We want a small self-balancing robot on two wheels for the toy range. Children aged six and up drive it around the living room from a hand remote, pose its arms and turn its head by hand, and use it to carry things to people. It should have a face that lights up, make sounds and notice a hand or a wall in front of it. Plan on 100,000 a year.

It has to fit our standard box: at most 215 mm tall and 160 mm wide with the arms hanging down, and at most 320 g. It should do half a metre a second on a hard floor and recover from a push that tips it 10 degrees. It also has to carry 200 g on a removable tray. Someone else is designing the tray; assume the middle of the load sits 50 mm in front of where it hooks on. We want half an hour of play per charge and a recharge within an hour. We already pack a USB-A to micro-B lead, so use that.

It will be treated like a toy. It'll fall on its face, and children will hold the wheels still while it's trying to drive. They'll also squeeze the arms against the body, so allow for 30 N at the forearm. For toy safety, no small part may come off under a 90 N pull or a 0.45 N m twist. The battery must be out of a child's reach without a tool, but replaceable. Indoor use only, no water.

The designer's answer:

**What the brief turns into**

- Recovery: with about 280 g and the centre of mass an estimated 50 mm above the axle, a 10° tip needs 0.283 × 9.81 × 0.05 × sin 10° = 0.024 N m from both wheels together.
- Tray: 200 g at 50 mm gives 98 N mm. A tray heel about 7 mm below the hook turns that into 14 N on the hook. I design for 15 N.
- Arm: 30 N acts about 53 mm down the arm from the shoulder and 26 mm ahead of it.

**Drive and balance**

1. **Two brushed 030 motors, one per wheel, each behind three spur stages of 32:10.** The ratio is 3.2³ = 32.8. At stall a wheel gets 3.2 mN m/A × 0.91 A × 32.8 × 0.9³ = 0.07 N m, and its free speed is 12,500 / 32.8 = 381 rpm. Half a metre a second on a 69.2 mm tyre is 138 rpm, where about 0.045 N m is left. Two stages would need a 57-tooth wheel, 28.5 mm across its pitch circle, in a gear case only 19.8 mm deep.

2. **One motor above the axle, one below.** A drive runs from 29.4 mm outside the middle plane to 10.4 mm past it. Two end to end would need 80 mm between the wheels; the base is 58.8 mm wide. The right gearbox is the left one turned half round, so one set of moulds makes both.

3. **Acetal against nylon in the first and last mesh.** The last mesh carries 0.07 / 0.9 / 0.008 = 9.7 N on teeth 3 mm wide, about 26 MPa with a form factor of 0.25. The first gear and the output gear share one steel pin, which keeps the train short. A slotted disc and light gate on each motor's rear shaft give the controller wheel speed.

4. **A resettable fuse in each motor's circuit.** It holds 0.35 A and trips from 0.7 A. Running at 0.025 N m takes about 0.33 A; a held wheel draws 0.9 A.

5. **The battery goes high in the back.** The motors, frame and speaker fill the base, and weight up high makes the robot fall more slowly, so the controller has more time. The base's lower corners lie within 32.4 mm of the axle, inside the tyre's 34.6 mm, so it can lean without touching the floor.

**Body, neck and arms**

6. **Front and rear body shells.** A left and right split would put the seam through the chest lens and couldn't close round the shoulder pivots. The front and rear shells close on neck and shoulders together, and all eight screws go in from behind. The shells are ABS with 1.6 mm walls, and lips and spigots locate the seam.

7. **One upright main board from base to chest.** It is 1.2 mm thick and necks down to 10 mm in the waist. Two boards would need another harness there. The drive frame, board and front shell are pinned by two dowels and screwed together.

8. **Rubber rings hold the poses.** Detents would allow only fixed positions. Each ring's 1.5 mm cord is squeezed into 1.25 mm at shoulder, elbow and wrist. The neck turns 30° each way against a lug, because seven wires pass through it. The lug's corner meets its stop at a lever of 10.2 mm, so a 0.45 N m twist puts 44 N on it, or 6.7 MPa of shear over 6 × 1.1 mm.

9. **The arms splay 17° from the shoulder.** Hanging straight, a forearm 26.6 mm wide would reach in to 27 mm from the middle, and the ear cups, which it passes when raised, stand out to 33 mm. With the elbow about square, the splay moves its inner side out to about 41 mm.

10. **The shoulder pivot is acetal and ends in a 4 × 8.6 mm blade set on edge.** The 30 N press gives 1,600 / 49.3 = 32 MPa over its height and 780 / 23 = 34 MPa over its thickness. See the check.

**Face, tray and power**

11. **A smoked polycarbonate visor over a milky diffuser.** Black tubes lead the infrared past both, so it can't leak sideways into the receiver. Two tubes on the rear head shell stand behind the eyes and take a fall on the face.

12. **The tray hooks into a groove 1.7 mm wide and 2.6 mm deep behind a lip.** The lip is at least 1.5 mm thick and 14 mm wide: 15 N × 1.6 mm / 5.25 mm³ = 4.6 MPa.

13. **A 7.4 V, 400 mAh lithium polymer pack behind a screwed cover.** The two screws are captive. The cover's skirt is up to 7 mm deep at the sides, so a fingernail can't bend it open. The main switch cuts all loads, and the charger works only with the switch off.

**Making it**

- ABS, acetal, nylon and polycarbonate pieces: injection moulded, which 100,000 a year justifies. They need draft and thin, even walls. Red pieces and the silver hub trims are sprayed.
- Shoulder pivot: moulded, then its slanted pilot hole is drilled in a jig.
- Tyres: natural rubber, pressed; the 0.5 mm studs strip from the mould.
- Waist rings and chest stripes: moulded with pegs, then heat-staked.
- Boards: routed FR4.
- Bought: motors, gear pins, battery, 28 mm speaker, switch, USB socket, connectors, light gates, O-rings, foam pad and screws.

**Putting it together**

1. Press the encoder disc on each motor, then build each gearbox: pins, motor, pinion, gears, lid.
2. Screw both to the frame; add encoder boards, main board, leads and side panels.
3. Stack visor, diffuser, baffle and board in the face; close the head and snap on the ears.
4. Close each forearm round hand and elbow link, then build the upper arm and shoulder. Cement the arm seam and shoulder cap.
5. Stake the black trims to both shells. Fit lens and light to the front shell; speaker, switch board and fuse board to the rear.
6. Lay drive, head and arms in the front shell. Plug in the leads with the rear shell lying beside it, then close.
7. Build the wheels, press them on, drive their centre screws and snap on the trims.
8. Plug in the battery and screw on its cover.

For service, the trim prises off at a notch to reach the wheel screw.

**Check against the brief**

- Height 215 mm: met, 191 mm with the arms down. An arm held straight up reaches about 216 mm.
- Width 160 mm: met, about 145 mm with both elbows at their straightest.
- Mass 320 g: met, 283 g.
- 0.5 m/s: met by calculation.
- 10° recovery: to be tested. Torque is ample, 0.14 against 0.024 N m; the control loop decides.
- 200 g on the tray: not met yet. The lip holds, but the load stands 78 mm ahead of the axle, so the body must lean back about 30° to balance and the tray tilts with it. Put on at once, the load gives 0.15 N m against 0.14 from the wheels, so it must go on gradually, which can't be left to a child. This is the design's main weak spot: the tray needs a rim, a castor ahead of the load to keep it level, though that may catch on carpet edges, and a latch to the ledge, because the open groove wouldn't stop the body from folding forward over the tray. The model still lacks all three: rim, castor and latch. I won't release the robot for tooling until its control suits the castor and it has carried 200 g that way.
- Half an hour: met by calculation, 2.96 Wh / 3 W average = 59 min.
- Recharge within an hour: to be tested. 400 mAh at 0.55 A is 44 min before the final taper. That is 1.4 C, which the cell maker must allow, and it takes a 1 A USB supply. A 0.5 A port misses the hour: 2.96 Wh / 2.5 W = 71 min at best. The buyer must still say whether we may call for 1 A.
- Micro-B lead: met.
- Lit face and sound: met. Remote control and noticing a hand or wall: range to be tested. The hand remote isn't in the model yet; it must be designed to suit the robot's 2.4 GHz radio.
- Arms and head posed by hand: to be tested. The rings' friction has to be worked out against the arm's weight, also after the rubber has taken a set.
- Held wheels: to be tested. Stall current is above the fuse's trip level.
- Falls on the face: to be tested.
- 30 N on the arm: to be tested. If the blade carried everything alone, its corner would see up to 69 MPa at the worst elbow angle, about acetal's yield. The clamped face round it shares the load. How much it takes once the plastic has crept under the screw's pull must be calculated before tooling; if that leaves the blade near yield, it must be made thicker than 4 mm.
- 90 N and 0.45 N m: to be tested. The hub trim comes off at an estimated 20 N, but it is at least 43 mm wide across its spokes, too wide for the 31.7 mm small-parts cylinder, so it is no small part.
- Battery behind a tool, replaceable: met.
- 100,000 a year: met by the processes chosen.

design.py (build123d, millimetres) builds the pieces and their assembly, and ends with product, the parts list, where each made piece names the folder of its shop programs. Part 1 of 3:

FILE: design.py
import math
from functools import cache

from build123d import *


FRONT, REAR = -1, 1  # the two sides of a seam, along y
LEFT, RIGHT = 1, -1  # the robot's own sides, along x
DRAFT = 1
RIB_DRAFT = 0.6
LEAN = math.tan(math.radians(2))  # draft of the sculpted skins at their seam
WALL = 1.6
THIN = 1.3  # walls of small and hidden mouldings
GAP = 0.15  # between mouldings that lie side by side
LEAD_IN = 0.3
FAR = 60  # reach of a cut that runs right through

# Tapping screws, 2 mm, and their bosses
SCREW_D = 2
PILOT_D = 1.6
CLEAR_D = 2.3
BOSS_D = 4
WELL_D = 4.6
PEG_D = 2.2
STAKE_HEAD = (3.4, 1.2)  # a peg's end after heat staking: diameter, height
SCREW_FLOOR = 1.3  # under a screw's head

SHOULDER_LIFT = {LEFT: 68, RIGHT: -8}
WHEEL_TURN = 90

# Base: side profiles are (y, z, corner radius) in the middle plane
AXLE_Z = 34.6
SEAM_Y = 4
BASE_X = 29.4
BASE_BOTTOM = 6.2
BASE_TOP = 66.7
BASE_CROWN = 0.15  # share of its depth that the base loses toward the wheels
BASE_PROFILE = {FRONT: [(-14, 6.7, 8), (-23.5, 13, 8), (-29.4, 33, 10), (-15.8, 70)], REAR: [(16, 6.6, 6), (27, 17, 8), (27, 48, 10), (18, 70)]}
ROOF_Z = 60.6
ROOF_SLOPE = 0.09
HIP_ROWS = [(56, 24.5, 30, 24), (BASE_TOP + 3, 16.2, 22.5, 14.5)]  # z, half width, depth in front of and behind the seam
HIP_BLENDS = (3, 1.2)  # from the hips into the roof, and from both into the saddle
BAND_EDGE = {FRONT: [(14.2, 0), (14.2, 33, 20), (24.4, 55, 4), (40, 55)], REAR: [(18, 0), (18, 44, 10), (24.4, 55, 4), (40, 55)]}  # x, z of the red saddle's edge
BAND_BEVEL = 1
DISH_Z = 51.2
DISH_SIZE = (11.4, 13)
DISH_DEPTH = 1.4
DISH_CROWN = 1
PANEL_RIM_X = {FRONT: 11.5, REAR: 16.8}
PANEL_RELIEF = [(16.6, 28.7), (27.2, 28.7), (27.2, 22.5), (20.5, 17.6), (16.6, 17.6), (16.6, 22.4), (22.3, 22.4), (22.3, 26), (16.6, 26)]
RELIEF_DEPTH = 0.45

# Waist
WAIST_Y = 1.5
WAIST_PROFILE = [(16, 66.9), (17.3, 66.9), (17.3, 67.6), (19.4, 68, 2.2), (19.4, 73.2, 2.2), (17.3, 73.6), (17.3, 74.3), (17.8, 74.4), (19.8, 81.7), (18.2, 81.7), (16, 74)]  # r, z
CORE_ROWS = [(62, 15.6, 18.2, 13), (86, 15.6, 18.2, 13)]  # the shells' own waist under the black rings
WAIST_PEGS = [(x, 70.6) for x in (-8.5, 8.5)]
WAIST_SEAT_Y = {FRONT: -7, REAR: 11.4}  # under the pegs' heads

# Torso: z, half width, depth in front of and behind the seam
TORSO_ROWS = [(74, 19.7, 19.3, 15.5), (82, 22.3, 22.5, 17.5), (92, 25.4, 26, 19.7), (102, 28, 28.4, 21.3), (112, 29.8, 29.5, 22.3), (122, 30, 29.1, 22.5), (130, 28.7, 27.5, 22), (138, 26.4, 24.4, 20.6), (146, 22.8, 19.5, 18)]
TORSO_FULL = {FRONT: 0.15, REAR: 0.3}
TORSO_BOTTOM = 81.8
SKIRT_Z = 76.5
SKIRT_Y = -1.5
COLLAR_Z = 140.8  # at the seam
COLLAR_SLOPE = 0.17
COLLAR_ROUND = 0.8
STRIPE_Z = 111.8
STRIPE_H = 4
STRIPE_ROW = (29.7, 29.4, 22.2)
STRIPE_DEPTHS = (0.5, 1.6, 2.9)  # the stripe's face, the groove's floor, the belt behind it
STRIPE_END_X = {FRONT: 10.2, REAR: 21.4}
STRIPE_PEGS = {FRONT: [(17, -15), (22.5, -6.9)], REAR: [(23.2, 10.6)]}  # x, and y under the head
LENS_Z = 112
LENS_SIZE = (8.6, 12.8)
LENS_RIM_Y = -25.8
LENS_SEAT_Y = -22.4
LENS_BULGE = 1.9
LENS_SILL_Z = 102.5
LENS_FLANGE = 1.3
LENS_FLANGE_DEPTH = 1.2
LEDGE = [(-7.4, 102, 2), (-11, 96.8, 2.5), (-5, 92.8, 11), (5, 92.8, 11), (11, 96.8, 2.5), (7.4, 102, 2)]  # the tray ledge, at its face
LEDGE_ROOT = [(-8.6, 102.3, 2), (-13.2, 96.4, 3), (-6, 89.6, 11), (6, 89.6, 11), (13.2, 96.4, 3), (8.6, 102.3, 2)]
LEDGE_ROOT_Y = -17
LEDGE_STEP_Z = 99.8
LEDGE_Y = -30.3
LEDGE_ROUND = 0.5
TRAY_GROOVE = (-28.3, -26.6, 99.4)  # the tray's tab hooks in behind the ledge's lip: front, back, floor
TRAY_KEY = (1.5, 0.7)  # half width and height of the rib on the lip that enters the tab's notch
TRAY_REACH = 50  # from the lip to the middle of the tray
PACK = [(-21, 96, 6), (-11.5, 82, 4), (11.5, 82, 4), (21, 96, 6), (21, 126, 6), (16, 135.5, 3), (-16, 135.5, 3), (-21, 126, 6)]  # the battery hump, x and z
PACK_Y = 28.5

# Shoulders and arms; an arm's own x points outward along the elbow's axis, its z up the upper arm
SHOULDER_Z = 130.2
SHOULDER_FACE_X = 28.8
SHOULDER_X = 34.4  # where the pivot meets the block
PIVOT_D = 12
SPLAY = 17
BLOCK_X = (-5.6, 7.4)
BLOCK_BOTTOM = -9.5
BLOCK = [(-7.1, 7.8, 7.6), (-9.9, -6.5, 3), (-7, BLOCK_BOTTOM, 2.5), (7, BLOCK_BOTTOM, 2.5), (9.9, -6.5, 3), (7.1, 7.8, 7.6)]
CAP_D = 11
CAP_SEAT = 0.9
UPPER_ARM = 30.7
UPPER_ROWS = [(-30.7, 5.3, 4.9), (-8, 6.9, 5.8)]  # z, half depth, half thickness
UPPER_RECESS = [(1.2, -26, 0.6), (1.2, -17.5, 2), (9, -14.5), (9, -26)]  # the shallow panel behind the elbow
UPPER_RECESS_DEPTH = 0.35
BARREL_R = 5.6
BARREL_X = (-5.9, 6.7)
FOREARM_DROP = 8  # the wrist's axis points this far below square to the upper arm
FOREARM_ROWS = [(-42, -30.2, -8, 11.3), (-33, -31.1, -3.9, 13), (-25, -30.7, -1.8, 13.3), (-17, -28, -0.8, 12.8), (-8, -22.3, 0.3, 11.3), (0, -15.4, 1.8, 9.5), (7, -9, 3.6, 7.6), (13.5, -3.2, 5.4, 5.4)]  # y, bottom, top, half width
WRIST_Y = -40
WRIST_Z = -18.8
FOREARM_SIDE = [(WRIST_Y, 6), (WRIST_Y, -36), (10.8, -36), (10.8, -1.4, 1.4), (7.7, -1.4, 1.5), (3.4, -7, 9), (-13, -7, 12), (-21.5, -2.5), (-22, 6)]  # wrist face, tail and the scoop under the elbow
PANEL_LINE = [(-34.5, 3), (-33.5, -10), (-29.5, -14), (-15, -18), (-12.5, -34)]
PALM_R = 10.3
FINGER = [(-1, -8.8), (-9.5, -8.6, 1.5), (-16.6, -3.4, 0.8), (-14.5, -0.6, 0.8), (-8.4, -4.6, 2), (-1, -4.4)]
THUMB = [(-1, 4.7), (-8, 4.9, 2), (-12.6, 2.2, 0.8), (-14.4, 4.8, 0.8), (-8.6, 8.9, 1.5), (-1, 8.8)]
FINGER_JOINTS = [(-10.6, 3.5), (-4.5, 4.7), (-4.5, -4.6), (-11.3, -2.7)]  # creases on the inside of thumb and fingers
FINGER_W = 4.5
GROOVE_W = 0.9
GROOVE_END_Y = -2.2

# Head: x, bottom, top, depth of the face and of the back
HEAD_ROWS = [(0, 136.6, 188, 30.2, 27), (9, 137.6, 187, 28.9, 25.8), (16.5, 140.3, 184.1, 25.4, 22.9), (22, 144.2, 180.4, 21, 19.2), (26, 148.6, 176, 15.4, 14.4)]
HEAD_FULL = {FRONT: (0.6, 0), REAR: (0, 0.1)}  # chin, crown
HEAD_WALL = 1.5
EAR_X = 25
EAR_Z = 162.3
EAR_R = 15.2
VISOR_JAW = [(19.4, 176.6), (22, 169), (22.6, 161), (21.1, 152), (16.4, 145), (9, 141.3), (0, 140.2)]  # from the horn round to the chin
VISOR_BROW = [(19.4, 176.6), (15.5, 170.3), (9, 166.8), (0, 165.7)]
EYE_X = 12.4
EYE_Z = 158.9
EYE_ARC = (5.4, 2.1, 55)  # radius, width, half angle
EYE_D = 3.4
MOUTH = [(-4.9, 152.1, 0.8), (-3.6, 143.6, 3), (3.6, 143.6, 3), (4.9, 152.1, 0.8)]
PINHOLE_Z = 173.1
HEADBAND_TOP = 191
HEADBAND_R = 35.5
HEADBAND_Y = (10, 6.3)  # half width at the crown and at the ear
HEADBAND_STEP = (1.8, 0.3)  # width and depth of its lower margins

# Wheels; a wheel's own z runs outward from the robot's middle plane
TYRE_R = AXLE_Z
TYRE_X = (31.7, 40.1)
DISC_R = 32.6
DISC_CROWN_X = 41.5
HUB_X = 45.7
SPOKE_R = 29
SPOKE_W = 6
HUB_LOBE_R = 8.6
TREAD = (72, 4, 0.5)  # studs round the tyre, rows, height
RIM_R = 31.2
FLANGE = 1.4
TYRE_KEYS = (6, 2.4, 0.8)  # count, width, height
INNER_BOSS = (15, 29.9)  # radius and face of the boss between wheel and base
INNER_WEB_X = 33.4
WHEEL_SCREW_R = 22
TRIM_PEG_R = 15
TRIM_HOOK = (1.5, 5.6, 6.7, 0.5)  # half width, inner and outer face, the barb's overlap
TRIM_CATCH_X = 34.8
TRIM_CATCH_SLOPE = 25  # off square
PRY_NOTCH = (1.6, 0.7)  # half width and height, under one lobe of the hub
STUB = (6, 4.5, 30.2, 38)  # diameter, across its flats, from, to
STUB_PRESS = 0.06  # the wheel's hub is this much tight on the stub and on its flats

# Inside the body
CORE_WALL = 1.4
DECK_Z = (133.85, 135.15)  # the shelf that traps the neck
NECK_R = 8.5
NECK_FLANGE_R = 10.5
NECK_LUG = (3, 13.5)  # half width, reach
NECK_STOP = 1.8
NECK_TURN = 30
SHOULDER_PAD_X = 26
SHOULDER_RIB_X = (22.7, 24.1)
SHOULDER_FLAT_Z = 122.4
PIVOT_FLANGE_R = 7.5
PIVOT_COLLAR_R = 4
PIVOT_TAIL_R = 3.4
TAIL_RIB_X = (14.6, 16.4)  # the pivot's inner bearing, 12 from the outer one, on a shell screw's post
SHELL_SCREWS = [(x, z) for z in (99.5, 123.5) for x in (-15.5, 15.5)]
HIP_SCREWS = [(x, 63.2) for x in (-11.5, 11.5)]
SEAM_SCREWS = SHELL_SCREWS + HIP_SCREWS
SPIGOT = 1  # how far a post enters the other shell
LAP = (0.7, 0.9)  # the front shell's lip inside the rear one: depth under the skin, length
LAP_PLAY = 0.1
LAP_TORSO, LAP_HIP, LAP_FLOOR = (30, 87, 107), (27, 57, 64), (11, 0, 10)  # half width, from, to
BAY_FLOOR_Y = 14.5
BATTERY = (22, 13, 45)
BATTERY_Z = 110.9
COVER_SCREWS = [(x, 117.6) for x in (-15.5, 15.5)]
COVER_SEAT_Y = 17.3  # low, so that the fingers have room at the battery's plug
CAPTIVE = (10, 1.4, 5.5)  # the cover's screws: length, and their neck's diameter and length
COVER_HEAD_Y = COVER_SEAT_Y + CAPTIVE[2]
COVER_GROOVES = [(x, 124) for x in (-3.5, 0, 3.5)]
COVER_LIP = (1.2, 0.8)  # thickness, and depth over the pack's end
COVER_SKIRT = [(80, 3.2), (91, 3.2), (100, 7), (123, 7), (135, 3.2)]  # z, and the lip's depth there
BATTERY_LEAD_Y = 23.2  # it passes under the lip
FUSE_BOARD_Y = 8.5  # its back, toward the bay
FUSE_BOARD_SCREWS = [(9.2, 108.6), (-11.8, 115.5)]
BATTERY_PAD = (14, 24, 1.5)  # foam, squeezed to 1
BATTERY_PAD_Z = 105
USB_SIZE = (8.2, 3.1, 8)  # room for an upright USB micro-B receptacle, and its height
STAND_SOCKET = (0, 62.6)
STAND_FLOOR_Y = 16.5
SPEAKER_Z = 32
SPEAKER_Y = 23
SPEAKER_D = 28  # outside diameter
SPEAKER_H = 5  # depth over all
SPEAKER_RIM = 2  # width of the gasket on the rim
SPEAKER_RIM_H = 0.6  # gasket thickness
SPEAKER_TRAY = 2.6  # basket depth, rim to floor
SPEAKER_FLOOR = 22  # diameter of the basket's floor
SPEAKER_CUP = 13.5  # magnet cup diameter
SPEAKER_VENT = 2.2  # vents in the floor
SPEAKER_EDGE = SPEAKER_RIM_H + 0.5
GRILLE_PITCH = 3.4
GRILLE_D = 2.3
RETAINER_Y = 17.6
RETAINER_SCREWS = [(-11.8, SPEAKER_Z - 12), (11.8, SPEAKER_Z + 12)]
POD = [(-16.3, 48, 2.5), (16.3, 48, 2.5), (16.3, 57.6, 2.5), (-16.3, 57.6, 2.5)]  # the flat for switch and charging socket
POD_Y = 26.8
SWITCH_Z = 52.8
SWITCH_BOARD_Y = 19.6
SWITCH_X = -5
CHARGE_X = 5
SWITCH_SCREWS = [(x, SWITCH_Z) for x in (-12.8, 12.8)]
SWITCH_PINS = (-2, 0, 2)
SWITCH_LEGS = (-4.1, 4.1)
SWITCH_TRAVEL = 2
HOLDER_Y = (-16.7, -15.5)
CHEST_SCREWS = [(11.3, LENS_Z + 7.5), (-11.3, LENS_Z - 7.5)]
CHEST_PEG = (8.8, 1.4)  # two pegs locate the light board: from the middle, diameter

# Boards
BOARD = 1.2
SMALL_BOARD = 1
BOARD_HOLE = 2.2
MAIN_Y = -10  # the main board's back
MAIN_HALF = [(10.9, 9.9), (10.9, 16), (22, 16), (22, 52.5), (10.9, 52.5), (10.9, 59.5), (5, 63.5), (5, 85), (12.5, 92), (12.5, 103.5), (20, 103.5), (20, 119.5), (12.5, 119.5), (12.5, 129.5)]
MAIN_SLOT = (11, 5)  # for the motors' and encoders' leads
MAIN_TOP_SCREWS = [(x, 126.3) for x in (-9, 9)]
HEAD_BOARD_Y = -15
HEAD_BOARD_HALF = [(6, 146), (19.6, 155.5), (19.6, 162.5), (9.8, 171.5), (9.8, 176.3)]
HEAD_BOARD_SCREWS = [(x, 173.3) for x in (-6.8, 6.8)]
BOARD_REST = (6.8, 4.6)  # tubes behind the eyes, outside and bore: they take a fall on the face
EYE_LED_X = 5.2  # from the eye's middle
MOUTH_LED_Z = 149.5
FUSE_BOARD = [(x, z, 1) for x, z in ((-15, 103.4), (19.3, 103.4), (19.3, 119.6), (11.3, 119.6), (11.3, 123), (-11.3, 123), (-11.3, 119.6), (-15, 119.6))]
ENCODER_BOARD = [(-3.5, -6, 1), (14, -6, 1), (14, 6, 1), (-3.5, 6, 1)]
GATE_PINS = [(-1.6, -1), (-1.6, 1), (1.6, -1.8), (1.6, 0), (1.6, 1.8)]

# Drive; a gearbox's own z runs outward along the axle, its x toward the motor, its y forward
MODULE = 0.5
PINION_TEETH = 10
WHEEL_TEETH = 32
SHIFT = 0.35
BACKLASH = 0.08
STAGE = WHEEL_TEETH / PINION_TEETH
CENTRES = MODULE * (PINION_TEETH + WHEEL_TEETH) / 2
SHAFT_D = 1.5
PIN_D = 2
KNURL = 0.08  # over the diameter of a pin or shaft, and of its hole
KNURL_LENGTH = 4.5
AXLE_PIN = (9, 16)  # foot, length
GEAR_PIN = (12.3, 14)
GEAR_BORE = PIN_D + 0.12
GEAR_FACE = 2.4
GEAR_LENGTH = 6
FIRST_GEAR_Z = 14.3
SECOND_GEAR_Z = 17.5
OUTPUT_Z = (20.5, 23.5)
JOURNAL_D = 7
LID_RIBS = (9.5, 3.5, 8.1)  # x of the middle, half length, y; they keep clear of the output gear
OUTPUT_BORE_Z = 25.2  # where the pin's bore meets the hub screw's pilot
CASE = [(-20.4, -9.9, 2.2), (18.7, -9.9, 2.2), (18.7, 9.9, 2.2), (-20.4, 9.9, 2.2)]
CASE_Z = (12.3, 24.2)
CASE_FLOOR = 1.5
LID_Z = CASE_Z[1] + CASE_FLOOR
LID_SCREWS = [(-18.2, 7.7), (16.5, -7.7)]
PANEL_SCREWS = [(-18.2, -7.7), (16.5, 7.7)]
MOUNT_Z = 10.1  # the screw that holds a gearbox to the frame
MOUNT_Y = 9.6
MOTOR = (15.5, 12, 18.6)  # FF-030 can: diameter, across its flats, length
MOTOR_BOSS_D = 4.8
MOTOR_SCREW_Z = CASE_Z[0] + 1.2  # under the heads
MOTOR_SCREWS = [(CENTRES, y) for y in (-5.25, 5.25)]
PINION_Z = (14, 17)
ENCODER_Z = -9.6
ENCODER_R = 6
ENCODER_SLOTS = 6
FRAME_Y = (10, 11.3, 13)  # the plate's two faces, the top of its ribs
FRAME_HALF = (23.5, 20.1)
PILLARS = [(-7.5, AXLE_Z + 21.6), (7.5, AXLE_Z + 21.6), (0, AXLE_Z - 21.4)]
BASE_SCREWS = [(x, AXLE_Z - 21.7) for x in (-8, 8)]
BOARD_SCREW = BASE_SCREWS[0]
BOARD_DOWELS = [BASE_SCREWS[1], (0, AXLE_Z + 21.6)]  # on the frame, through the main board and into the front shell
DOWEL = (2.1, 3.6)  # diameter, length

# Inside the head
HEAD_SCREWS = [(x, 178.5) for x in (-12.5, 12.5)]
NECK_SEAT_Z = 136.4
EAR_HOLE_R = 5.6
EAR_PEGS = [(0, EAR_Z + dz) for dz in (-10, 10)]
EAR_PEG_D = 4.9
EAR_CATCH_X = EAR_X - HEAD_WALL - 0.05
FACE_DEPTHS = (0.2, 2.85, 4.4)  # under the skin: the visor's face, its back, the diffuser's back
VISOR_GAP = 0.25
VISOR_BACK_Y = -11
VISOR_ROOM = [(3, 141.7), (8.8, 142.7), (15.6, 146.1), (19.9, 152.4), (21.3, 161), (20.7, 168.4), (18.2, 173.6)]
VISOR_TABS = [(23.3, 157), (23.3, 165), (12, 170.5)]  # they lie behind the shell's wall
DIFFUSER_BACK_Y = -17.4
DIFFUSER = [(5.8, 146.6), (8, 150.4), (17, 152.8), (19.6, 156), (19.6, 162), (17, 165.2)]
NOSE_D = 5  # the infrared receiver looks through it
BAFFLE = 1.2
EYE_TUBE = (6.7, 5.5)  # round each infrared emitter: behind the diffuser, and through diffuser and visor
EMITTER_ROOM = (4.3, 5.5)  # diameter, depth
RECEIVER_ROOM = (4.4, 3.4, 4.5)  # half width, half height, depth
SHROUD = 1.1  # the wall round the receiver

# Inside the arms
BLADE = (4, 8.6)  # the pivot's spigot, on edge against a sideways load on the arm
SPIGOT_PILOT = 7.3
TONGUE = (5.5, 3.4)  # half width, half thickness
TONGUE_TOP = 5.7
TONGUE_ROOT = 0.6  # the bevel where it meets the arm
SHOULDER_SEAT_X = TONGUE[1] + 1.2  # under the screw's head
FORK = 2.7  # half the gap between the elbow's cheeks
FORK_ANGLE = 120
ELBOW_PIN_D = 4.3
ELBOW_RANGE = (-35, 55)
LINK_RIBS = (-14, 10, 34)  # round the eye, from straight down toward the front
CAP_HOLE_D = 6
JOINT_RING = (4.5, 1.5)  # greased O-rings for friction, bore and cord
SHOULDER_RING = (9.5, 1.5)
NECK_RING = (17, 1.5)
RING_ROOM = 1.25
LINK_POSTS = [(-10.5, -12.5), (-18.5, -14)]
LINK_WEB = 1.1
FOREARM_WALL = 1.4
FOREARM_SCREW = (-29, WRIST_Z)
FOREARM_SEAT_X = 6
WRIST_PEG_D = 4.4

# JST top-entry connectors: pitch, length beyond the outer pins, width, height of the socket, height mated
JST = {"XH": (2.5, 4.9, 5.75, 7, 9.8), "PH": (2, 3.9, 4.5, 6, 8), "PH-SM": (2, 5.95, 5, 6.6, 8.6), "ZH": (1.5, 3, 3.5, 4.5, 6), "ZH-SM": (1.5, 4.5, 3.7, 4.7, 6), "SH": (1, 3, 2.9, 4.25, 6.3)}

# Sockets and solder pads, x and z in the front view
MOTOR_SOCKETS = {hand: (hand * 12.5, AXLE_Z + hand * 1.5) for hand in (LEFT, RIGHT)}
ENCODER_SOCKETS = {hand: (-hand * 15.3, AXLE_Z + hand * 9.7) for hand in (LEFT, RIGHT)}
POWER_SOCKET = (-6, 97)
SPEAKER_SOCKET = (5.5, 96)
HEAD_SOCKET = (0, 120)
CHEST_SOCKET = (0, 89)
FACE_SOCKET = (0, 166.1)
BATTERY_SOCKET = (15.6, 108.6)
SWITCH_SOCKET = (-8.5, 106.7)
SOCKETS = {  # series, ways, the board, its face's y and side, the turn of the row of pins from x, places
    "Power": ("XH", 2, "Main", MAIN_Y, REAR, 0, [POWER_SOCKET]),
    "Motor": ("PH-SM", 2, "Main", MAIN_Y - BOARD, FRONT, 90, list(MOTOR_SOCKETS.values())),
    "Encoder": ("ZH-SM", 4, "Main", MAIN_Y - BOARD, FRONT, 0, list(ENCODER_SOCKETS.values())),
    "Speaker": ("ZH", 2, "Main", MAIN_Y, REAR, 0, [SPEAKER_SOCKET]),
    "Chest": ("ZH", 3, "Main", MAIN_Y, REAR, 0, [CHEST_SOCKET]),  # its middle way is empty: it can't be swapped with the speaker's
    "Head": ("ZH", 7, "Main", MAIN_Y, REAR, 0, [HEAD_SOCKET]),
    "Face": ("SH", 7, "Head", HEAD_BOARD_Y + SMALL_BOARD, REAR, 0, [FACE_SOCKET]),
    "Battery": ("XH", 3, "Fuse", FUSE_BOARD_Y, REAR, 90, [BATTERY_SOCKET]),
    "Switch": ("PH", 3, "Fuse", FUSE_BOARD_Y - BOARD, FRONT, 0, [SWITCH_SOCKET]),
}
CHEST_SLANT = math.degrees(math.atan2(CHEST_SCREWS[0][1] - LENS_Z, CHEST_SCREWS[0][0]))
CHEST_PADS = (-3.8, 109.5)
POWER_PADS = (7.2, 120.8)
SWITCH_PADS = (-3.6, 57.4)
ENCODER_PADS = (4.3, 0)
POWER_PAD_PITCH = 2.4
SWITCH_PAD_PITCH = 2
CHEST_PAD_PITCH = 2.6
ENCODER_PAD_PITCH = 2


def sin(degrees):
    return math.sin(math.radians(degrees))


def cos(degrees):
    return math.cos(math.radians(degrees))


def tan(degrees):
    return math.tan(math.radians(degrees))


def polar(r, degrees, centre=(0, 0)):
    return centre[0] + r * cos(degrees), centre[1] + r * sin(degrees)


def spot(axis, d, u, v):
    """The point at d along the axis, with u and v on the two other axes in their usual order."""
    return Vector({"x": (d, u, v), "y": (u, d, v), "z": (u, v, d)}[axis])


def rectangle(u0, u1, v0, v1, r=0):
    return [(u0, v0, r), (u1, v0, r), (u1, v1, r), (u0, v1, r)]


def flipped(points, side):
    return [(side * p[0], *p[1:]) for p in points]


def both_sides(half, r=0):
    return [(u, v, r) for u, v in [*half, *flipped(half, -1)[::-1]]]


def around(at, half_u, half_v, r=0):
    return rectangle(at[0] - half_u, at[0] + half_u, at[1] - half_v, at[1] + half_v, r)


def strip(a, b, half, more=0):
    """The outline of a bar with nearly round ends, from a to b and more beyond each."""
    way = math.degrees(math.atan2(b[1] - a[1], b[0] - a[0]))
    return [(*polar(half, way + turn, polar(reach, way, end)), half - 0.2) for end, reach, turn in ((a, -more, 90), (a, -more, -90), (b, more, -90), (b, more, 90))]


def inset(points, by):
    """An outline of (u, v, corner radius) moved inward."""
    flat = [Vector(*p[:2]) for p in points]
    hand = math.copysign(1, sum(a.cross(b).Z for a, b in zip(flat, flat[1:] + flat[:1])))
    moved = []
    for k, p in enumerate(flat):
        a, b = (p - flat[k - 1]).normalized(), (flat[(k + 1) % len(flat)] - p).normalized()
        q = p + Vector(0, 0, hand).cross(a + b) * (by / (1 + a.dot(b)))
        r = points[k][2] if len(points[k]) > 2 else 0
        moved.append((q.X, q.Y, r and max(r - math.copysign(1, hand * a.cross(b).Z) * by, 0.2)))
    return moved


def outline(points, place):
    """A closed wire through (u, v, corner radius); place(u, v) lays it in space."""
    flat, corners = [place(*p[:2]) for p in points], []
    for k, p in enumerate(flat):
        a, b = (flat[k - 1] - p).normalized(), (flat[(k + 1) % len(flat)] - p).normalized()
        r, half = points[k][2] if len(points[k]) > 2 else 0, a.get_angle(b) / 2
        corners.append([p + a * (r / tan(half)), p + (a + b).normalized() * (r / sin(half) - r), p + b * (r / tan(half))] if r else [p])
    edges = []
    for here, ahead in zip(corners, corners[1:] + corners[:1]):
        if len(here) > 1:
            edges.append(Edge.make_three_point_arc(*here))
        edges.append(Edge.make_line(here[-1], ahead[0]))
    return Wire(edges)


def taper(first, second, axis, d0, d1):
    """A ruled solid from one outline at d0 to another at d1."""
    return Solid.make_loft([outline(first, lambda u, v: spot(axis, d0, u, v)), outline(second, lambda u, v: spot(axis, d1, u, v))], ruled=True)


def prism(points, axis, d0, d1, draft=0):
    """An outline at d0, drawn to d1 and narrowing by the draft on the way (widening, if that is negative)."""
    if draft:
        return taper(points, inset(points, abs(d1 - d0) * tan(draft)), axis, d0, d1)
    return Solid.extrude(Face(outline(points, lambda u, v: spot(axis, d0, u, v))), spot(axis, d1 - d0, 0, 0))


def brick(x0, x1, y0, y1, z0, z1):
    return prism(rectangle(x0, x1, y0, y1), "z", z0, z1)


def rod(axis, at, d0, d1, diameter, draft=0):
    """A round boss or hole of that diameter at d0, narrowing by the draft toward d1."""
    way, length = spot(axis, d1 - d0, 0, 0).normalized(), abs(d1 - d0)
    plane = Plane(spot(axis, d0, *at), x_dir=spot(axis, 0, 0.6, 0.8), z_dir=way)
    return Solid.make_cone(diameter / 2, diameter / 2 - length * tan(draft), length, plane) if draft else Solid.make_cylinder(diameter / 2, length, plane)


def turned(profile, axis="z", at=(0, 0), start=37, angle=360):
    """A profile of (radius, place along the axis, corner radius), revolved."""
    face = Face(outline(profile, lambda r, d: spot(axis, d, *polar(r, start, at))))
    return Solid.revolve(face, angle, Axis(spot(axis, 0, *at), spot(axis, 0, 1, 0).cross(spot(axis, 0, 0, 1))))


def arc_slot(at, r, width, middle, half, place):
    """The wire of a curved slot with round ends."""
    point = lambda radius, angle, centre=at: place(*polar(radius, angle, centre))
    a, b, w = middle - half, middle + half, width / 2
    arcs = [(point(r + w, a), point(r + w, middle), point(r + w, b)), (point(r + w, b), point(w, b + 90, polar(r, b, at)), point(r - w, b)), (point(r - w, b), point(r - w, middle), point(r - w, a)), (point(r - w, a), point(w, a - 90, polar(r, a, at)), point(r + w, a))]
    return Wire([Edge.make_three_point_arc(*arc) for arc in arcs])


def oval(stations, plane):
    """A loft through ellipses (height over the plane, half width, half length)."""
    return Solid.make_loft([Wire([Edge.make_ellipse(a, b, plane.offset(d))]) for d, a, b in stations], ruled=len(stations) == 2)


def hull(rows, place, wall=0, past=1):
    """One side of a sculpted skin, lofted through arches (s, u0, u1, depth, fullness at u0, at u1) that stand on the seam and run past it. With wall: that far inside."""
    wires = []
    for k, (s, u0, u1, depth, full0, full1) in enumerate(rows):
        a, b = rows[max(k - 1, 0)], rows[min(k + 1, len(rows) - 1)]
        step = [wall * math.hypot(1, (b[i] - a[i]) / (b[0] - a[0])) for i in (1, 2, 3)]
        u0, u1, depth = u0 + step[0], u1 - step[1], depth - step[2] + past
        poles = []
        for u, way, full in ((u0, 1, full0), (u1, -1, full1)):
            rise = 0.63 + 0.25 * full
            poles += [(u, 0), (u + way * LEAN * rise * depth, rise * depth), (u + way * (u1 - u0) * (0.19 - 0.14 * full), (1.6 - rise / 2) * depth)][::way]
        poles = [place(s, u, d - past) for u, d in poles]
        wires.append(Wire([Edge.make_bezier(*poles), Edge.make_line(poles[-1], poles[0])]))
    return Solid.make_loft(wires, ruled=len(rows) == 2)


def common(shape, *others):
    """What lies in all of them."""
    for other in others:
        shape = Part(list(shape.intersect(other).solids()))
    return shape


def less(shape, *others):
    return Part(list(shape.cut(*others).solids()))


def united(shape, *others):
    return Part(list(shape.fuse(*others).solids()))


def mirrored(shape, side):
    return shape if side > 0 else shape.mirror(Plane.YZ)


# Skins


def behind(side, d):
    """The y that lies d from the body's seam on that side."""
    return SEAM_Y + side * d


def body_hull(rows, side, wall=0, full=0.0):
    arches = [(z, -half, half, depths[side == REAR], full, full) for z, half, *depths in rows]
    return hull(arches, lambda s, u, d: Vector(u, behind(side, d), s), wall, 2 if wall else 1)


def torso_hull(side, wall=0):
    return body_hull(TORSO_ROWS, side, wall, TORSO_FULL[side])


def stripe_hull(side, depth):
    return body_hull([(STRIPE_Z + dz, *STRIPE_ROW) for dz in (-STRIPE_H, STRIPE_H)], side, depth, TORSO_FULL[side])


def layer(side, z0, z1, draft=DRAFT, x=FAR):
    """A level slab of that thickness at the seam, thinning away from it by the draft."""
    near, far = -3 * tan(draft), 40 * tan(draft)
    return prism([(behind(side, -3), z0 + near), (behind(side, 40), z0 + far), (behind(side, 40), z1 - far), (behind(side, -3), z1 - near)], "x", -x, x)


def between(seam, side, half, draft=DRAFT):
    """All within that half width at the seam, narrowing away from it by the draft."""
    near, far = half + 3 * tan(draft), half - 40 * tan(draft)
    return prism([(-near, seam - side * 3), (near, seam - side * 3), (far, seam + side * 40), (-far, seam + side * 40)], "z", 0, 200)


def crowned(profile, x):
    return [(p[0] * (1 - BASE_CROWN * (x / BASE_X) ** 2), *p[1:]) for p in profile]


def roof_z(y):
    return ROOF_Z - ROOF_SLOPE * abs(y - SEAM_Y)


def base_skin(side, wall=0):
    """The base on one side of the seam, from wheel to wheel and a little further; with wall, the room in it."""
    back = behind(side, -2 - 2 * wall)
    profile = [(back, BASE_BOTTOM - 0.06 - 0.06 * wall), *BASE_PROFILE[side], (back, BASE_PROFILE[side][-1][1])]
    reach = BASE_X + 2 + wall
    tall = Solid.make_loft([outline(inset(crowned(profile, x), wall), lambda u, v: Vector(x, u, v)) for x in (-reach, 0, reach)])
    roof = prism([(behind(side, -5), 0), (behind(side, 40), 0), (behind(side, 40), roof_z(SEAM_Y + 40) - wall), (behind(side, -5), ROOF_Z + 5 * ROOF_SLOPE - wall)], "x", -FAR, FAR)
    hip = common(body_hull(HIP_ROWS, side, wall), layer(side, 40, BASE_TOP + 0.1 - wall, RIB_DRAFT))
    if wall:
        return common(tall, united(roof, hip))
    curved = lambda edges: [edge for edge in edges if edge.geom_type != GeomType.LINE and side * ((edge @ 0.5).Y - SEAM_Y) > 10]
    with BuildPart() as base:
        add(united(roof, hip))
        fillet([edge for edge in curved(base.edges()) if (edge @ 0.5).Z < ROOF_Z], HIP_BLENDS[0])
        add(tall, mode=Mode.INTERSECT)
        fillet([edge for edge in curved(base.edges(Select.NEW)) if ROOF_Z - 5 < (edge @ 0.5).Z < BASE_TOP - 1 and abs((edge @ 0.5).X) < BASE_X], HIP_BLENDS[1])
    return base.part


def panel_openings(side):
    edge = [*BAND_EDGE[side], (BAND_EDGE[side][-1][0], 0)]
    return [prism(flipped(edge, hand), "y", behind(side, -3), behind(side, 36), -RIB_DRAFT) for hand in (LEFT, RIGHT)]


def dish_plane():
    (y0, z0, _), (y1, z1) = BASE_PROFILE[FRONT][-2:]
    return Plane((0, y0 + (y1 - y0) * (DISH_Z - z0) / (z1 - z0), DISH_Z), x_dir=(1, 0, 0), z_dir=(0, z0 - z1, y1 - y0))


def dish(wall=0):
    a, b = DISH_SIZE
    hollow = oval([(-DISH_DEPTH - wall, a - 1.8 + wall / 2, b - 1.8 + wall / 2), (0.6, a + 1.2 + wall * 2, b + 0.8 + wall * 2)], dish_plane())
    if wall:
        return hollow
    r, floor = a - 2.1, -DISH_DEPTH
    button = oval([(floor - 0.1, r, r + b - a), (floor + 0.5 * DISH_CROWN, 0.72 * r, 0.72 * (r + b - a)), (floor + 0.85 * DISH_CROWN, 0.38 * r, 0.38 * (r + b - a)), (floor + DISH_CROWN, 0.08 * r, 0.08 * (r + b - a))], dish_plane())
    return less(hollow, button)


def collar_z(y):
    return COLLAR_Z + COLLAR_SLOPE * (y - SEAM_Y)


def torso_trim(side, wall=0):
    """The torso's side view: its floor over the waist, and the sloping collar, which the room runs past."""
    near, far, lift = behind(side, -4), behind(side, 40), tan(RIB_DRAFT)
    floor = [(near, SKIRT_Z - 4 * lift + wall), (far, SKIRT_Z + 40 * lift + wall)]
    if side == FRONT:
        floor[1:] = [(SKIRT_Y + wall, SKIRT_Z + 5.5 * lift + wall), (SKIRT_Y + wall, TORSO_BOTTOM + wall), (far, TORSO_BOTTOM + 35 * lift + wall)]
    return prism([*floor, (far, collar_z(far) + wall), (near, collar_z(near) + wall)], "x", -FAR, FAR)


def chest_plane(y):
    return Plane((0, y, LENS_Z), x_dir=(1, 0, 0), z_dir=(0, -1, 0))


def shoulder_boss(hand):
    r, x = PIVOT_D / 2 + 3.4, SHOULDER_FACE_X
    return mirrored(turned([(0, 20), (r + 0.6, 20), (r, x - 0.9), (r - 1.3, x + 0.4), (0, x + 0.4)], "x", (SEAM_Y, SHOULDER_Z), 75), hand)


def beside_shoulder(side, hand, x, draft, rise):
    """All that lies outside x from the shoulder's lower edge up; rise slopes that edge."""
    edge = [(x + 3 * tan(draft), SHOULDER_FLAT_Z + rise), (x + 9, SHOULDER_FLAT_Z - 5 * rise), (x + 9, 150), (x + 3 * tan(draft), 150)]
    return prism(flipped(edge, hand), "y", behind(side, -3), behind(side, 16), -draft)


def tray_groove():
    """Across the ledge, behind its lip. The tab hangs on the lip while the tray's heel bears on the ledge's face."""
    (front, back, floor), (half, high) = TRAY_GROOVE, TRAY_KEY
    groove = prism(rectangle(-13, 13, front, back), "z", LEDGE[0][1] + 0.5, floor, DRAFT)
    return less(groove, prism(rectangle(-half, half, front - 1, front + high, 0.4), "z", floor - 1, LEDGE[0][1] + 1, DRAFT))


def torso_skin(side):
    a, b = LENS_SIZE
    with BuildPart() as skin:
        add(common(torso_hull(side), torso_trim(side)))
        fillet(skin.faces().sort_by(Axis.Z)[-1].edges().sort_by(SortBy.LENGTH)[-1], COLLAR_ROUND)
        add([shoulder_boss(hand) for hand in (LEFT, RIGHT)])
        add([beside_shoulder(side, hand, SHOULDER_FACE_X, RIB_DRAFT, 1) for hand in (LEFT, RIGHT)], mode=Mode.SUBTRACT)
        if side == FRONT:
            surround = [(-6, a + 5.9, b + 5.9), (-3.6, a + 5.6, b + 5.6), (0, a + 1.4, b + 1.6)]
            add([oval(surround[k : k + 2], chest_plane(LENS_RIM_Y)) for k in (0, 1)])
            add(taper(LEDGE, LEDGE_ROOT, "y", LEDGE_Y, LEDGE_ROOT_Y))
            fillet(skin.faces().sort_by(Axis.Y)[0].edges(), LEDGE_ROUND)
            add(prism(rectangle(-7, 7, LEDGE_STEP_Z, LENS_SILL_Z + 2, 1), "y", LEDGE_Y + 0.5, LEDGE_Y - 1, -20), mode=Mode.SUBTRACT)
            add(tray_groove(), mode=Mode.SUBTRACT)
        else:
            add(prism(PACK, "y", PACK_Y, BAY_FLOOR_Y - 1, -DRAFT))
    return skin.part


def panel_skin(wall=0):
    """The left side panel's outside, which lies under the red saddle; with wall, the room in it."""
    (yf, zf), (yr, zr) = (-19.6, roof_z(-19.6)), (22.6, roof_z(22.6))
    profile = [(SEAM_Y, BASE_BOTTOM), *BASE_PROFILE[FRONT][:-1], (yf, zf, 4), (SEAM_Y, ROOF_Z), (yr, zr, 4), *BASE_PROFILE[REAR][-2::-1]]
    x0, x1 = PANEL_RIM_X[FRONT] - 1 - wall, BASE_X - wall
    wires = []
    for x in (x0, (x0 + x1) / 2, x1):
        squeeze = 1 - tan(DRAFT) * (x - 10) / 27
        points = [(p[0], AXLE_Z + (p[1] - AXLE_Z) * squeeze, *p[2:]) for p in crowned(profile, x)]
        wires.append(outline(inset(points, WALL + GAP + wall), lambda u, v: Vector(x, u, v)))
    return Solid.make_loft(wires)


@cache
def head_hull(side, wall=0):
    rows = [*((-x, *rest) for x, *rest in HEAD_ROWS[:0:-1]), *HEAD_ROWS]
    arches = [(x, z0, z1, depths[side == REAR], *(f * (1 - (x / 30) ** 2) for f in HEAD_FULL[side])) for x, z0, z1, *depths in rows]
    return hull(arches, lambda s, u, d: Vector(s, side * d, u), wall, 1 + max(wall, 0) / 4)


def visor_wire(y, jaw=0, brow=0):
    """The face's outline, grown by jaw round cheeks and chin and by brow above."""
    horn = VISOR_JAW[0][0] + 0.3 * jaw, VISOR_JAW[0][1] + jaw + brow / 2
    lower = [horn, *((x * (1 + jaw / 23), 161 + (z - 161) * (1 + jaw / 21)) for x, z in VISOR_JAW[1:])]
    upper = [horn, *((x - brow * x / 30, z + brow) for x, z in VISOR_BROW[1:])]
    return Wire([Edge.make_spline([Vector(x, y, z) for x, z in [*half, *flipped(half, -1)[-2::-1]]]) for half in (lower, upper)])


def visor_prism(jaw=0, brow=0, draft=0):
    spread = 28 * tan(draft)
    return Solid.make_loft([visor_wire(-6, jaw, brow), visor_wire(-34, jaw + spread, brow + spread)], ruled=True)


def headband():
    """The left half of the band, from the crown down to the ear, before the head is taken out of it."""
    (crown, ear), (margin, step) = HEADBAND_Y, HEADBAND_STEP
    centre = (-0.6, HEADBAND_TOP - HEADBAND_R)
    at = lambda r, y: Vector(centre[0], y, centre[1] + r)

    def arch(top, under):
        edge = top - 3.9
        section = Wire([Edge.make_three_point_arc(at(edge, -12), at(top, 0), at(edge, 12)), *Wire.make_polygon([at(edge, 12), at(under, 12), at(under, -12), at(edge, -12)], close=False).edges()])
        return Solid.revolve(Face(section), 58, Axis(at(0, 0), (0, 1, 0)))

    band = common(arch(HEADBAND_R, HEADBAND_R - 7), prism([(GAP, -crown), (28, -ear), (28, ear), (GAP, crown)], "z", EAR_Z + EAR_R - 2, 200))
    margins = [prism([(0, side * (crown - margin)), (28, side * (ear - margin)), (28, side * 11), (0, side * 11)], "z", EAR_Z + EAR_R + 3, 200) for side in (FRONT, REAR)]
    return less(band, *(less(block, arch(HEADBAND_R - step, HEADBAND_R - 14)) for block in margins))


def forearm_hull(wall=0):
    return hull([(*row, 0, 0) for row in FOREARM_ROWS], lambda s, u, d: Vector(d, s, u), wall, 1 + max(wall, 0) / 4)


def upper_hull(wall=0):
    return hull([(z, -half, half, thick, 0.7, 0.7) for z, half, thick in UPPER_ROWS], lambda s, u, d: Vector(d, u, s), wall, 0.5 + wall / 4)


def arm_frame(hand):
    return Pos(hand * SHOULDER_X, SEAM_Y, SHOULDER_Z) * Rot(-SHOULDER_LIFT[hand], 0, 0) * Rot(0, -hand * SPLAY, 0) * Pos(-hand * BLOCK_X[0], 0, 0)


def forearm_frame(hand):
    return arm_frame(hand) * Pos(0, 0, -UPPER_ARM) * Rot(FOREARM_DROP, 0, 0)


def outward(hand):
    return Rot(0, 0, 90 - 90 * hand)


def drive_frame(hand):
    """The second gearbox is the first turned half round, so that its motor lies under the axle."""
    return Plane((0, 0, AXLE_Z), x_dir=(0, 0, hand), z_dir=(hand, 0, 0)).location


def in_drive(hand, x, z):
    """Where a point of a gearbox lies in the front view."""
    return hand * z, AXLE_Z + hand * x


def wheel_frame(hand):
    return drive_frame(hand) * Rot(0, 0, -WHEEL_TURN)


# Body shells


def bore(axis, at, mouth, end, diameter, draft=0):
    """A hole from its mouth to its end, with a lead-in."""
    way, r = math.copysign(1, end - mouth), diameter / 2
    return turned([(0, mouth - way), (r + LEAD_IN, mouth - way), (r + LEAD_IN, mouth), (r, mouth + way * LEAD_IN), (r - abs(end - mouth) * tan(draft), end), (0, end)], axis, at)


def pilot(axis, at, mouth, depth):
    return bore(axis, at, mouth, mouth + depth, PILOT_D + 0.08, RIB_DRAFT)


def stud(at, seat, root, staked):
    """A peg along y from its root through the shell. Its head is melted onto the seat; as moulded, the peg is longer by as much plastic."""
    way, (d, high) = math.copysign(1, seat - root), STAKE_HEAD
    head = turned([(0, seat), (d / 2, seat), (d / 2, seat + way * 0.5), (1, seat + way * high), (0, seat + way * high)], "y", at)
    tip = seat + way * (high / 2 if staked else head.volume / (math.pi * (PEG_D / 2 - 0.08) ** 2))
    peg = rod("y", at, root, tip, PEG_D, RIB_DRAFT)
    return united(peg, head) if staked else peg


def post(at, tip, side, diameter=BOSS_D):
    """A boss along y that grows from its tip toward the shell's wall on that side."""
    return rod("y", at, tip, side * 34, diameter, -RIB_DRAFT)


def screw_well(axis, at, face, mouth, floor=SCREW_FLOOR):
    """A clearance hole through a floor that bears at face, and the well for the head behind it."""
    way = math.copysign(1, mouth - face)
    return united(rod(axis, at, face - way * 0.5, face + way * (floor + 0.5), CLEAR_D), rod(axis, at, face + way * floor, mouth, WELL_D - 0.3, -RIB_DRAFT))


def lens_window(grow=0, front=0.2, back=1):
    a, b = (v + grow for v in LENS_SIZE)
    depth, flare = LENS_SEAT_Y - LENS_RIM_Y + back, tan(1.5)
    hole = oval([(-depth, a + depth * flare, b + depth * flare), (front, a - front * flare, b - front * flare)], chest_plane(LENS_RIM_Y))
    return common(hole, prism(rectangle(-15, 15, LENS_SILL_Z - grow, 140), "y", LENS_RIM_Y - 3, LENS_SEAT_Y + 3, -DRAFT))


def bay_box(wall=0):
    """The battery bay as it stands in the torso's room."""
    return prism(inset(PACK, wall - 0.3), "y", PACK_Y + 2, BAY_FLOOR_Y - CORE_WALL + wall, RIB_DRAFT)


def shell_room(side, less_wall=0):
    """The room in a body shell, without its ribs and bosses."""
    wall = WALL - less_wall
    with BuildPart() as room:
        add(common(torso_hull(side, wall), torso_trim(side, wall)))
        add(rod("x", (SEAM_Y, SHOULDER_Z), -SHOULDER_FACE_X, SHOULDER_FACE_X, 2 * (PIVOT_FLANGE_R + 0.4 + less_wall)))
        add([beside_shoulder(side, hand, SHOULDER_PAD_X + less_wall, RIB_DRAFT, 0) for hand in (LEFT, RIGHT)], mode=Mode.SUBTRACT)
        belt = layer(side, STRIPE_Z - STRIPE_H / 2 - 1.1 + less_wall, STRIPE_Z + STRIPE_H / 2 + 1.1 - less_wall, -RIB_DRAFT)
        add(less(belt, stripe_hull(side, STRIPE_DEPTHS[2] - less_wall)), mode=Mode.SUBTRACT)
        add(body_hull([(z + (z - 74) / 12, *rest) for z, *rest in CORE_ROWS], side, CORE_WALL - less_wall))
        base = base_skin(side, wall)
        if side == FRONT:
            add(less(base, dish(wall)))
            add(oval([(0, *(v + LENS_FLANGE + 0.3 + less_wall for v in LENS_SIZE)), (-6, *(v + LENS_FLANGE + 0.6 for v in LENS_SIZE))], chest_plane(LENS_SEAT_Y - less_wall)))
            add(brick(-11.5, 11.5, -40, LENS_SEAT_Y - less_wall - 0.1, 90, 130), mode=Mode.SUBTRACT)
            under_groove = prism(rectangle(-15, 15, TRAY_GROOVE[2] - wall, 110), "y", TRAY_GROOVE[1] + wall, LEDGE_Y - 1, -DRAFT)
            add(less(taper(inset(LEDGE, wall + 0.1), inset(LEDGE_ROOT, wall + 0.1), "y", LEDGE_Y + wall + 0.2, LEDGE_ROOT_Y + 1), under_groove))
        else:
            add(base)
            add(prism(inset(POD, wall - 0.2), "y", POD_Y - wall + 0.1, SWITCH_BOARD_Y - 1, -DRAFT))
            add(bay_box(less_wall), mode=Mode.SUBTRACT)
    return room.part


def shell_skin(side):
    """A body shell's outside as one solid: base, waist and torso."""
    groove = less(layer(side, STRIPE_Z - STRIPE_H / 2 + 0.1, STRIPE_Z + STRIPE_H / 2 - 0.1, -RIB_DRAFT), stripe_hull(side, STRIPE_DEPTHS[1]), between(behind(side, 22), side, STRIPE_END_X[side]) if side == FRONT else prism(inset(PACK, -0.05), "y", PACK_Y + 3, 0, -DRAFT), brick(-10, 10, -FAR, FAR, 0, 200))
    with BuildPart() as skin:
        add(common(base_skin(side), between(SEAM_Y, side, BASE_X, RIB_DRAFT)))
        add(panel_openings(side), mode=Mode.SUBTRACT)
        chamfer([edge for edge in skin.edges(Select.NEW) if abs((edge @ 0.5).X) < BASE_X - 1 and side * ((edge @ 0.5).Y - SEAM_Y) > 0], BAND_BEVEL)
        if side == FRONT:
            add(dish(), mode=Mode.SUBTRACT)
        else:
            add(prism(POD, "y", POD_Y, SWITCH_BOARD_Y, -3))
        add(body_hull(CORE_ROWS, side))
        add(less(torso_skin(side), groove))
    return skin.part


def shell_ribs(side):
    """The neck's shelf, and the ribs that carry the shoulder pivots' flanges and tails."""
    sections = rectangle(*SHOULDER_RIB_X, SHOULDER_Z - 7, DECK_Z[1] + 1.2), rectangle(*TAIL_RIB_X, SHELL_SCREWS[-1][1] + 1, DECK_Z[0] + 0.5)
    ribs = [prism(flipped(section, hand), "y", behind(side, -3), behind(side, 25), -RIB_DRAFT) for section in sections for hand in (LEFT, RIGHT)]
    return [layer(side, *DECK_Z, -RIB_DRAFT, SHOULDER_RIB_X[0] + 0.7), *ribs]


def trim_seats(side):
    """Where the pegs of stripes and waist are staked: place, and y of the seat."""
    return [((hand * x, STRIPE_Z), y) for x, y in STRIPE_PEGS[side] for hand in (LEFT, RIGHT)] + [(at, WAIST_SEAT_Y[side]) for at in WAIST_PEGS]


def shell_holes(side):
    """Bearings for shoulders and neck, and holes for the trims' pegs."""
    at = (SEAM_Y, SHOULDER_Z)
    holes = [rod("z", (0, 0), DECK_Z[0] - 0.5, DECK_Z[1] + 0.5, 2 * (NECK_R + GAP))]
    for hand in (LEFT, RIGHT):
        holes += [rod("x", at, hand * (SHOULDER_PAD_X - 1), hand * (BASE_X + 2), PIVOT_D + 2 * GAP), rod("x", at, hand * (SHOULDER_RIB_X[0] - 1), hand * (SHOULDER_RIB_X[1] + 0.6), 2 * PIVOT_COLLAR_R + 1)]
        holes.append(rod("x", at, hand * (TAIL_RIB_X[0] - 3), hand * (TAIL_RIB_X[1] + 3), 2 * (PIVOT_TAIL_R + GAP)))
    return holes + [rod("y", peg, seat - side, behind(side, 32), PEG_D + GAP) for peg, seat in trim_seats(side)]


def neck_stop_x():
    half, reach = NECK_LUG
    return half * cos(NECK_TURN) + reach * sin(NECK_TURN)


def seam_lap(play=0):
    """The front shell's lips at the torso's sides, the hips and the floor; with play, their rebates in the rear shell."""
    depth, end = LAP[0] + LAP_PLAY - play, SEAM_Y + LAP[1] + play
    skins = torso_hull(REAR, depth), base_skin(REAR, depth), base_skin(REAR, depth)
    return [common(skin, brick(-half - play, half + play, SEAM_Y - 0.5, end, z0 - play, z1 + play)) for skin, (half, z0, z1) in zip(skins, (LAP_TORSO, LAP_HIP, LAP_FLOOR))]

def make_front_shell():
    board_face = MAIN_Y - BOARD
    bosses = [post(at, SEAM_Y + 2, FRONT, BOSS_D - 0.2) for at in SEAM_SCREWS]
    bosses += [post(at, board_face, FRONT) for at in PILLARS + MAIN_TOP_SCREWS + BOARD_DOWELS]
    bosses += [post(at, HOLDER_Y[0], FRONT) for at in CHEST_SCREWS]
    bosses += [post(at, seat, FRONT, BOSS_D + 0.2) for at, seat in trim_seats(FRONT)]
    bosses += [prism(flipped(rectangle(neck_stop_x() + 0.03, neck_stop_x() + NECK_STOP, DECK_Z[0] - 2, DECK_Z[0] + 0.5), hand), "y", -8.5, -30, -RIB_DRAFT) for hand in (LEFT, RIGHT)]
    with BuildPart() as shell:
        add(shell_skin(FRONT))
        add(less(shell_room(FRONT), *shell_ribs(FRONT), *bosses), mode=Mode.SUBTRACT)
        add(less(brick(-FAR, FAR, SEAM_Y, FAR, 0, 200), *seam_lap()), mode=Mode.SUBTRACT)
        add([rod("y", at, SEAM_Y - 1, SEAM_Y + SPIGOT, BOSS_D - 0.3) for at in SEAM_SCREWS])
        add(lens_window(), mode=Mode.SUBTRACT)
        add(shell_holes(FRONT), mode=Mode.SUBTRACT)
        add(prism([(-NECK_R - GAP - 0.02, 0), (NECK_R + GAP + 0.02, 0), (NECK_R + 0.5, 6), (-NECK_R - 0.5, 6)], "z", DECK_Z[0] - 0.5, DECK_Z[1] + 0.5), mode=Mode.SUBTRACT)
        add([pilot("y", at, SEAM_Y + SPIGOT, -9) for at in SEAM_SCREWS], mode=Mode.SUBTRACT)
        add([pilot("y", at, board_face, -6.3) for at in PILLARS + MAIN_TOP_SCREWS], mode=Mode.SUBTRACT)
        add([bore("y", at, board_face, MAIN_Y - DOWEL[1] - 0.5, BOARD_HOLE) for at in BOARD_DOWELS], mode=Mode.SUBTRACT)
        add([pilot("y", at, HOLDER_Y[0], -5.3) for at in CHEST_SCREWS], mode=Mode.SUBTRACT)
    return shell.part


def bay_pocket():
    """The battery bay, with the ribs that locate the pack and the cover's bosses."""
    half, low = BATTERY[0] / 2 + 0.4, BATTERY_Z - BATTERY[2] / 2 - 0.3
    ribs = [prism(flipped(rectangle(half, half + 1.1, z - 3, z + 3), hand), "y", BAY_FLOOR_Y - 1, BAY_FLOOR_Y + 7, RIB_DRAFT) for hand in (LEFT, RIGHT) for z in (low + 6, low + 40)]
    ribs.append(prism(rectangle(-6, 6, low - 1.2, low), "y", BAY_FLOOR_Y - 1, BAY_FLOOR_Y + 7, RIB_DRAFT))
    bosses = [rod("y", at, COVER_SEAT_Y, BAY_FLOOR_Y - 1, BOSS_D, -RIB_DRAFT) for at in COVER_SCREWS]
    return less(prism(inset(PACK, WALL - 0.1), "y", PACK_Y + 1, BAY_FLOOR_Y, RIB_DRAFT), *ribs, *bosses)


def grille():
    rows = range(-3, 4)
    return [(GRILLE_PITCH * (i + j / 2), SPEAKER_Z + GRILLE_PITCH * j * sin(60)) for i in rows for j in rows if abs(i + j) <= 3]


def make_rear_shell():
    seat, centre = SPEAKER_D / 2, (0, SPEAKER_Z)
    bosses = [post(at, SEAM_Y - 2, REAR, WELL_D + 2.1) for at in SEAM_SCREWS]
    bosses += [post(at, FRAME_Y[2], REAR, WELL_D + 2.2) for at in BASE_SCREWS]
    bosses += [post(at, RETAINER_Y, REAR) for at in RETAINER_SCREWS]
    bosses += [prism(flipped(rectangle(PACK[3][0] - 0.5, FAR, STRIPE_Z - 2.3, STRIPE_Z + 2.3), hand), "y", STRIPE_PEGS[REAR][0][1], PACK_Y, -RIB_DRAFT) for hand in (LEFT, RIGHT)]
    bosses += [post(at, WAIST_SEAT_Y[REAR], REAR, BOSS_D + 0.2) for at in WAIST_PEGS]
    bosses += [post(at, FUSE_BOARD_Y, REAR) for at in FUSE_BOARD_SCREWS] + [post(at, BAY_FLOOR_Y - 3.2, REAR) for at in COVER_SCREWS]
    bosses.append(post(STAND_SOCKET, STAND_FLOOR_Y - THIN, REAR, 5.2))
    bosses += [prism(around((x + math.copysign(0.8, x), z), BOSS_D / 2 + 0.8, BOSS_D / 2, 1.9), "y", SWITCH_BOARD_Y, POD_Y, -RIB_DRAFT) for x, z in SWITCH_SCREWS]
    bosses.append(turned([(seat - 2, 30), (seat - 1.85, SPEAKER_Y), (seat + GAP, SPEAKER_Y), (seat + 0.2, SPEAKER_Y - 1.6), (seat + THIN, SPEAKER_Y - 1.6), (seat + 1.5, 30)], "y", centre, 100))
    with BuildPart() as shell:
        add(shell_skin(REAR))
        add(less(shell_room(REAR), *shell_ribs(REAR), *bosses), mode=Mode.SUBTRACT)
        add(brick(-FAR, FAR, -FAR, SEAM_Y, 0, 200), mode=Mode.SUBTRACT)
        add(prism(around((CHARGE_X, SWITCH_Z), USB_SIZE[0] / 2 + 1.8, USB_SIZE[1] / 2 + 1.8, 1.8), "y", POD_Y - 0.5, SWITCH_BOARD_Y + USB_SIZE[2], 10))  # a rim flush with the socket's mouth
        add(seam_lap(LAP_PLAY), mode=Mode.SUBTRACT)
        add(shell_holes(REAR), mode=Mode.SUBTRACT)
        add(bay_pocket(), mode=Mode.SUBTRACT)
        add([rod("y", at, SEAM_Y - 1, SEAM_Y + SPIGOT, BOSS_D - 0.1) for at in SEAM_SCREWS], mode=Mode.SUBTRACT)
        add([screw_well("y", at, SEAM_Y + SPIGOT, BAY_FLOOR_Y + 1) for at in SHELL_SCREWS], mode=Mode.SUBTRACT)
        add([screw_well("y", at, SEAM_Y + SPIGOT, 30) for at in HIP_SCREWS], mode=Mode.SUBTRACT)
        add([screw_well("y", at, FRAME_Y[2], 30) for at in BASE_SCREWS], mode=Mode.SUBTRACT)
        add([pilot("y", at, COVER_SEAT_Y, -5.1) for at in COVER_SCREWS] + [pilot("y", at, FUSE_BOARD_Y, 4.4) for at in FUSE_BOARD_SCREWS], mode=Mode.SUBTRACT)
        add([pilot("y", at, RETAINER_Y, 5.5) for at in RETAINER_SCREWS], mode=Mode.SUBTRACT)
        add([pilot("y", at, SWITCH_BOARD_Y, 5.6) for at in SWITCH_SCREWS], mode=Mode.SUBTRACT)
        add([rod("y", at, SPEAKER_Y, 30, GRILLE_D) for at in grille()], mode=Mode.SUBTRACT)
        add(rod("y", STAND_SOCKET, STAND_FLOOR_Y, 30, 3, -RIB_DRAFT), mode=Mode.SUBTRACT)
        add(prism(around((SWITCH_X, SWITCH_Z), 1.5 + SWITCH_TRAVEL / 2, 1.25, 0.4), "y", POD_Y - 2, POD_Y + 1), mode=Mode.SUBTRACT)
        add(prism(around((CHARGE_X, SWITCH_Z), USB_SIZE[0] / 2 + 0.3, USB_SIZE[1] / 2 + 0.3, 0.4), "y", POD_Y - 2, POD_Y + 1), mode=Mode.SUBTRACT)
        add(prism(around(BATTERY_SOCKET, socket_size("Battery")[1] / 2 + 0.3, socket_size("Battery")[0] / 2 + 0.3), "y", BAY_FLOOR_Y - 2, BAY_FLOOR_Y + 1), mode=Mode.SUBTRACT)
    return shell.part


def make_battery_cover():
    """It has no opening over the pack, and its lip deepens into a stiff skirt at each side. Each screw is wound through a tight hole, and then hangs in it by its neck."""
    lip, floor = inset(PACK, WALL + GAP), COVER_HEAD_Y - SCREW_FLOOR
    half, pack_end = BATTERY[0] / 2 + 0.6, PACK_Y - COVER_LIP[1]
    side_view = [(PACK_Y + 1, COVER_SKIRT[0][0]), *((PACK_Y - depth, z) for z, depth in COVER_SKIRT), (PACK_Y + 1, COVER_SKIRT[-1][0])]
    boss = [(0, COVER_SEAT_Y), (2.25, COVER_SEAT_Y), (2.3, floor), (3.2, floor), (3.3, PACK_Y + 0.5), (0, PACK_Y + 0.5)]
    with BuildPart() as cover:
        add(prism(lip, "y", PACK_Y, floor - 1, RIB_DRAFT))
        add(prism(inset(lip, COVER_LIP[0]), "y", PACK_Y, floor - 1, -RIB_DRAFT), mode=Mode.SUBTRACT)
        add(prism(side_view, "x", -FAR, FAR), mode=Mode.INTERSECT)
        add(prism(rectangle(-half, half, BATTERY_Z, BATTERY_Z + FAR), "y", pack_end, floor - 1, -10), mode=Mode.SUBTRACT)
        add(prism(PACK, "y", PACK_Y, PACK_Y + WALL, 20))
        add([turned(boss, "y", at) for at in COVER_SCREWS])
        add([rod("y", at, COVER_HEAD_Y, PACK_Y + 3, WELL_D - 0.3, -RIB_DRAFT) for at in COVER_SCREWS], mode=Mode.SUBTRACT)
        add([rod("y", at, floor - 1, COVER_HEAD_Y + 1, CAPTIVE[1] + 0.25) for at in COVER_SCREWS], mode=Mode.SUBTRACT)
        add([rod("y", at, floor, COVER_SEAT_Y - 1, CLEAR_D, -RIB_DRAFT) for at in COVER_SCREWS], mode=Mode.SUBTRACT)  # the thread draws back into it
        add([prism(around(at, 0.6, 5, 0.5), "y", PACK_Y + WALL - 0.4, PACK_Y + 3) for at in COVER_GROOVES], mode=Mode.SUBTRACT)
    return cover.part


def panel_screws(hand):
    """y and z of the screws that hold a side panel to its gearbox."""
    return [(-y, in_drive(hand, x, 0)[1]) for x, y in PANEL_SCREWS]
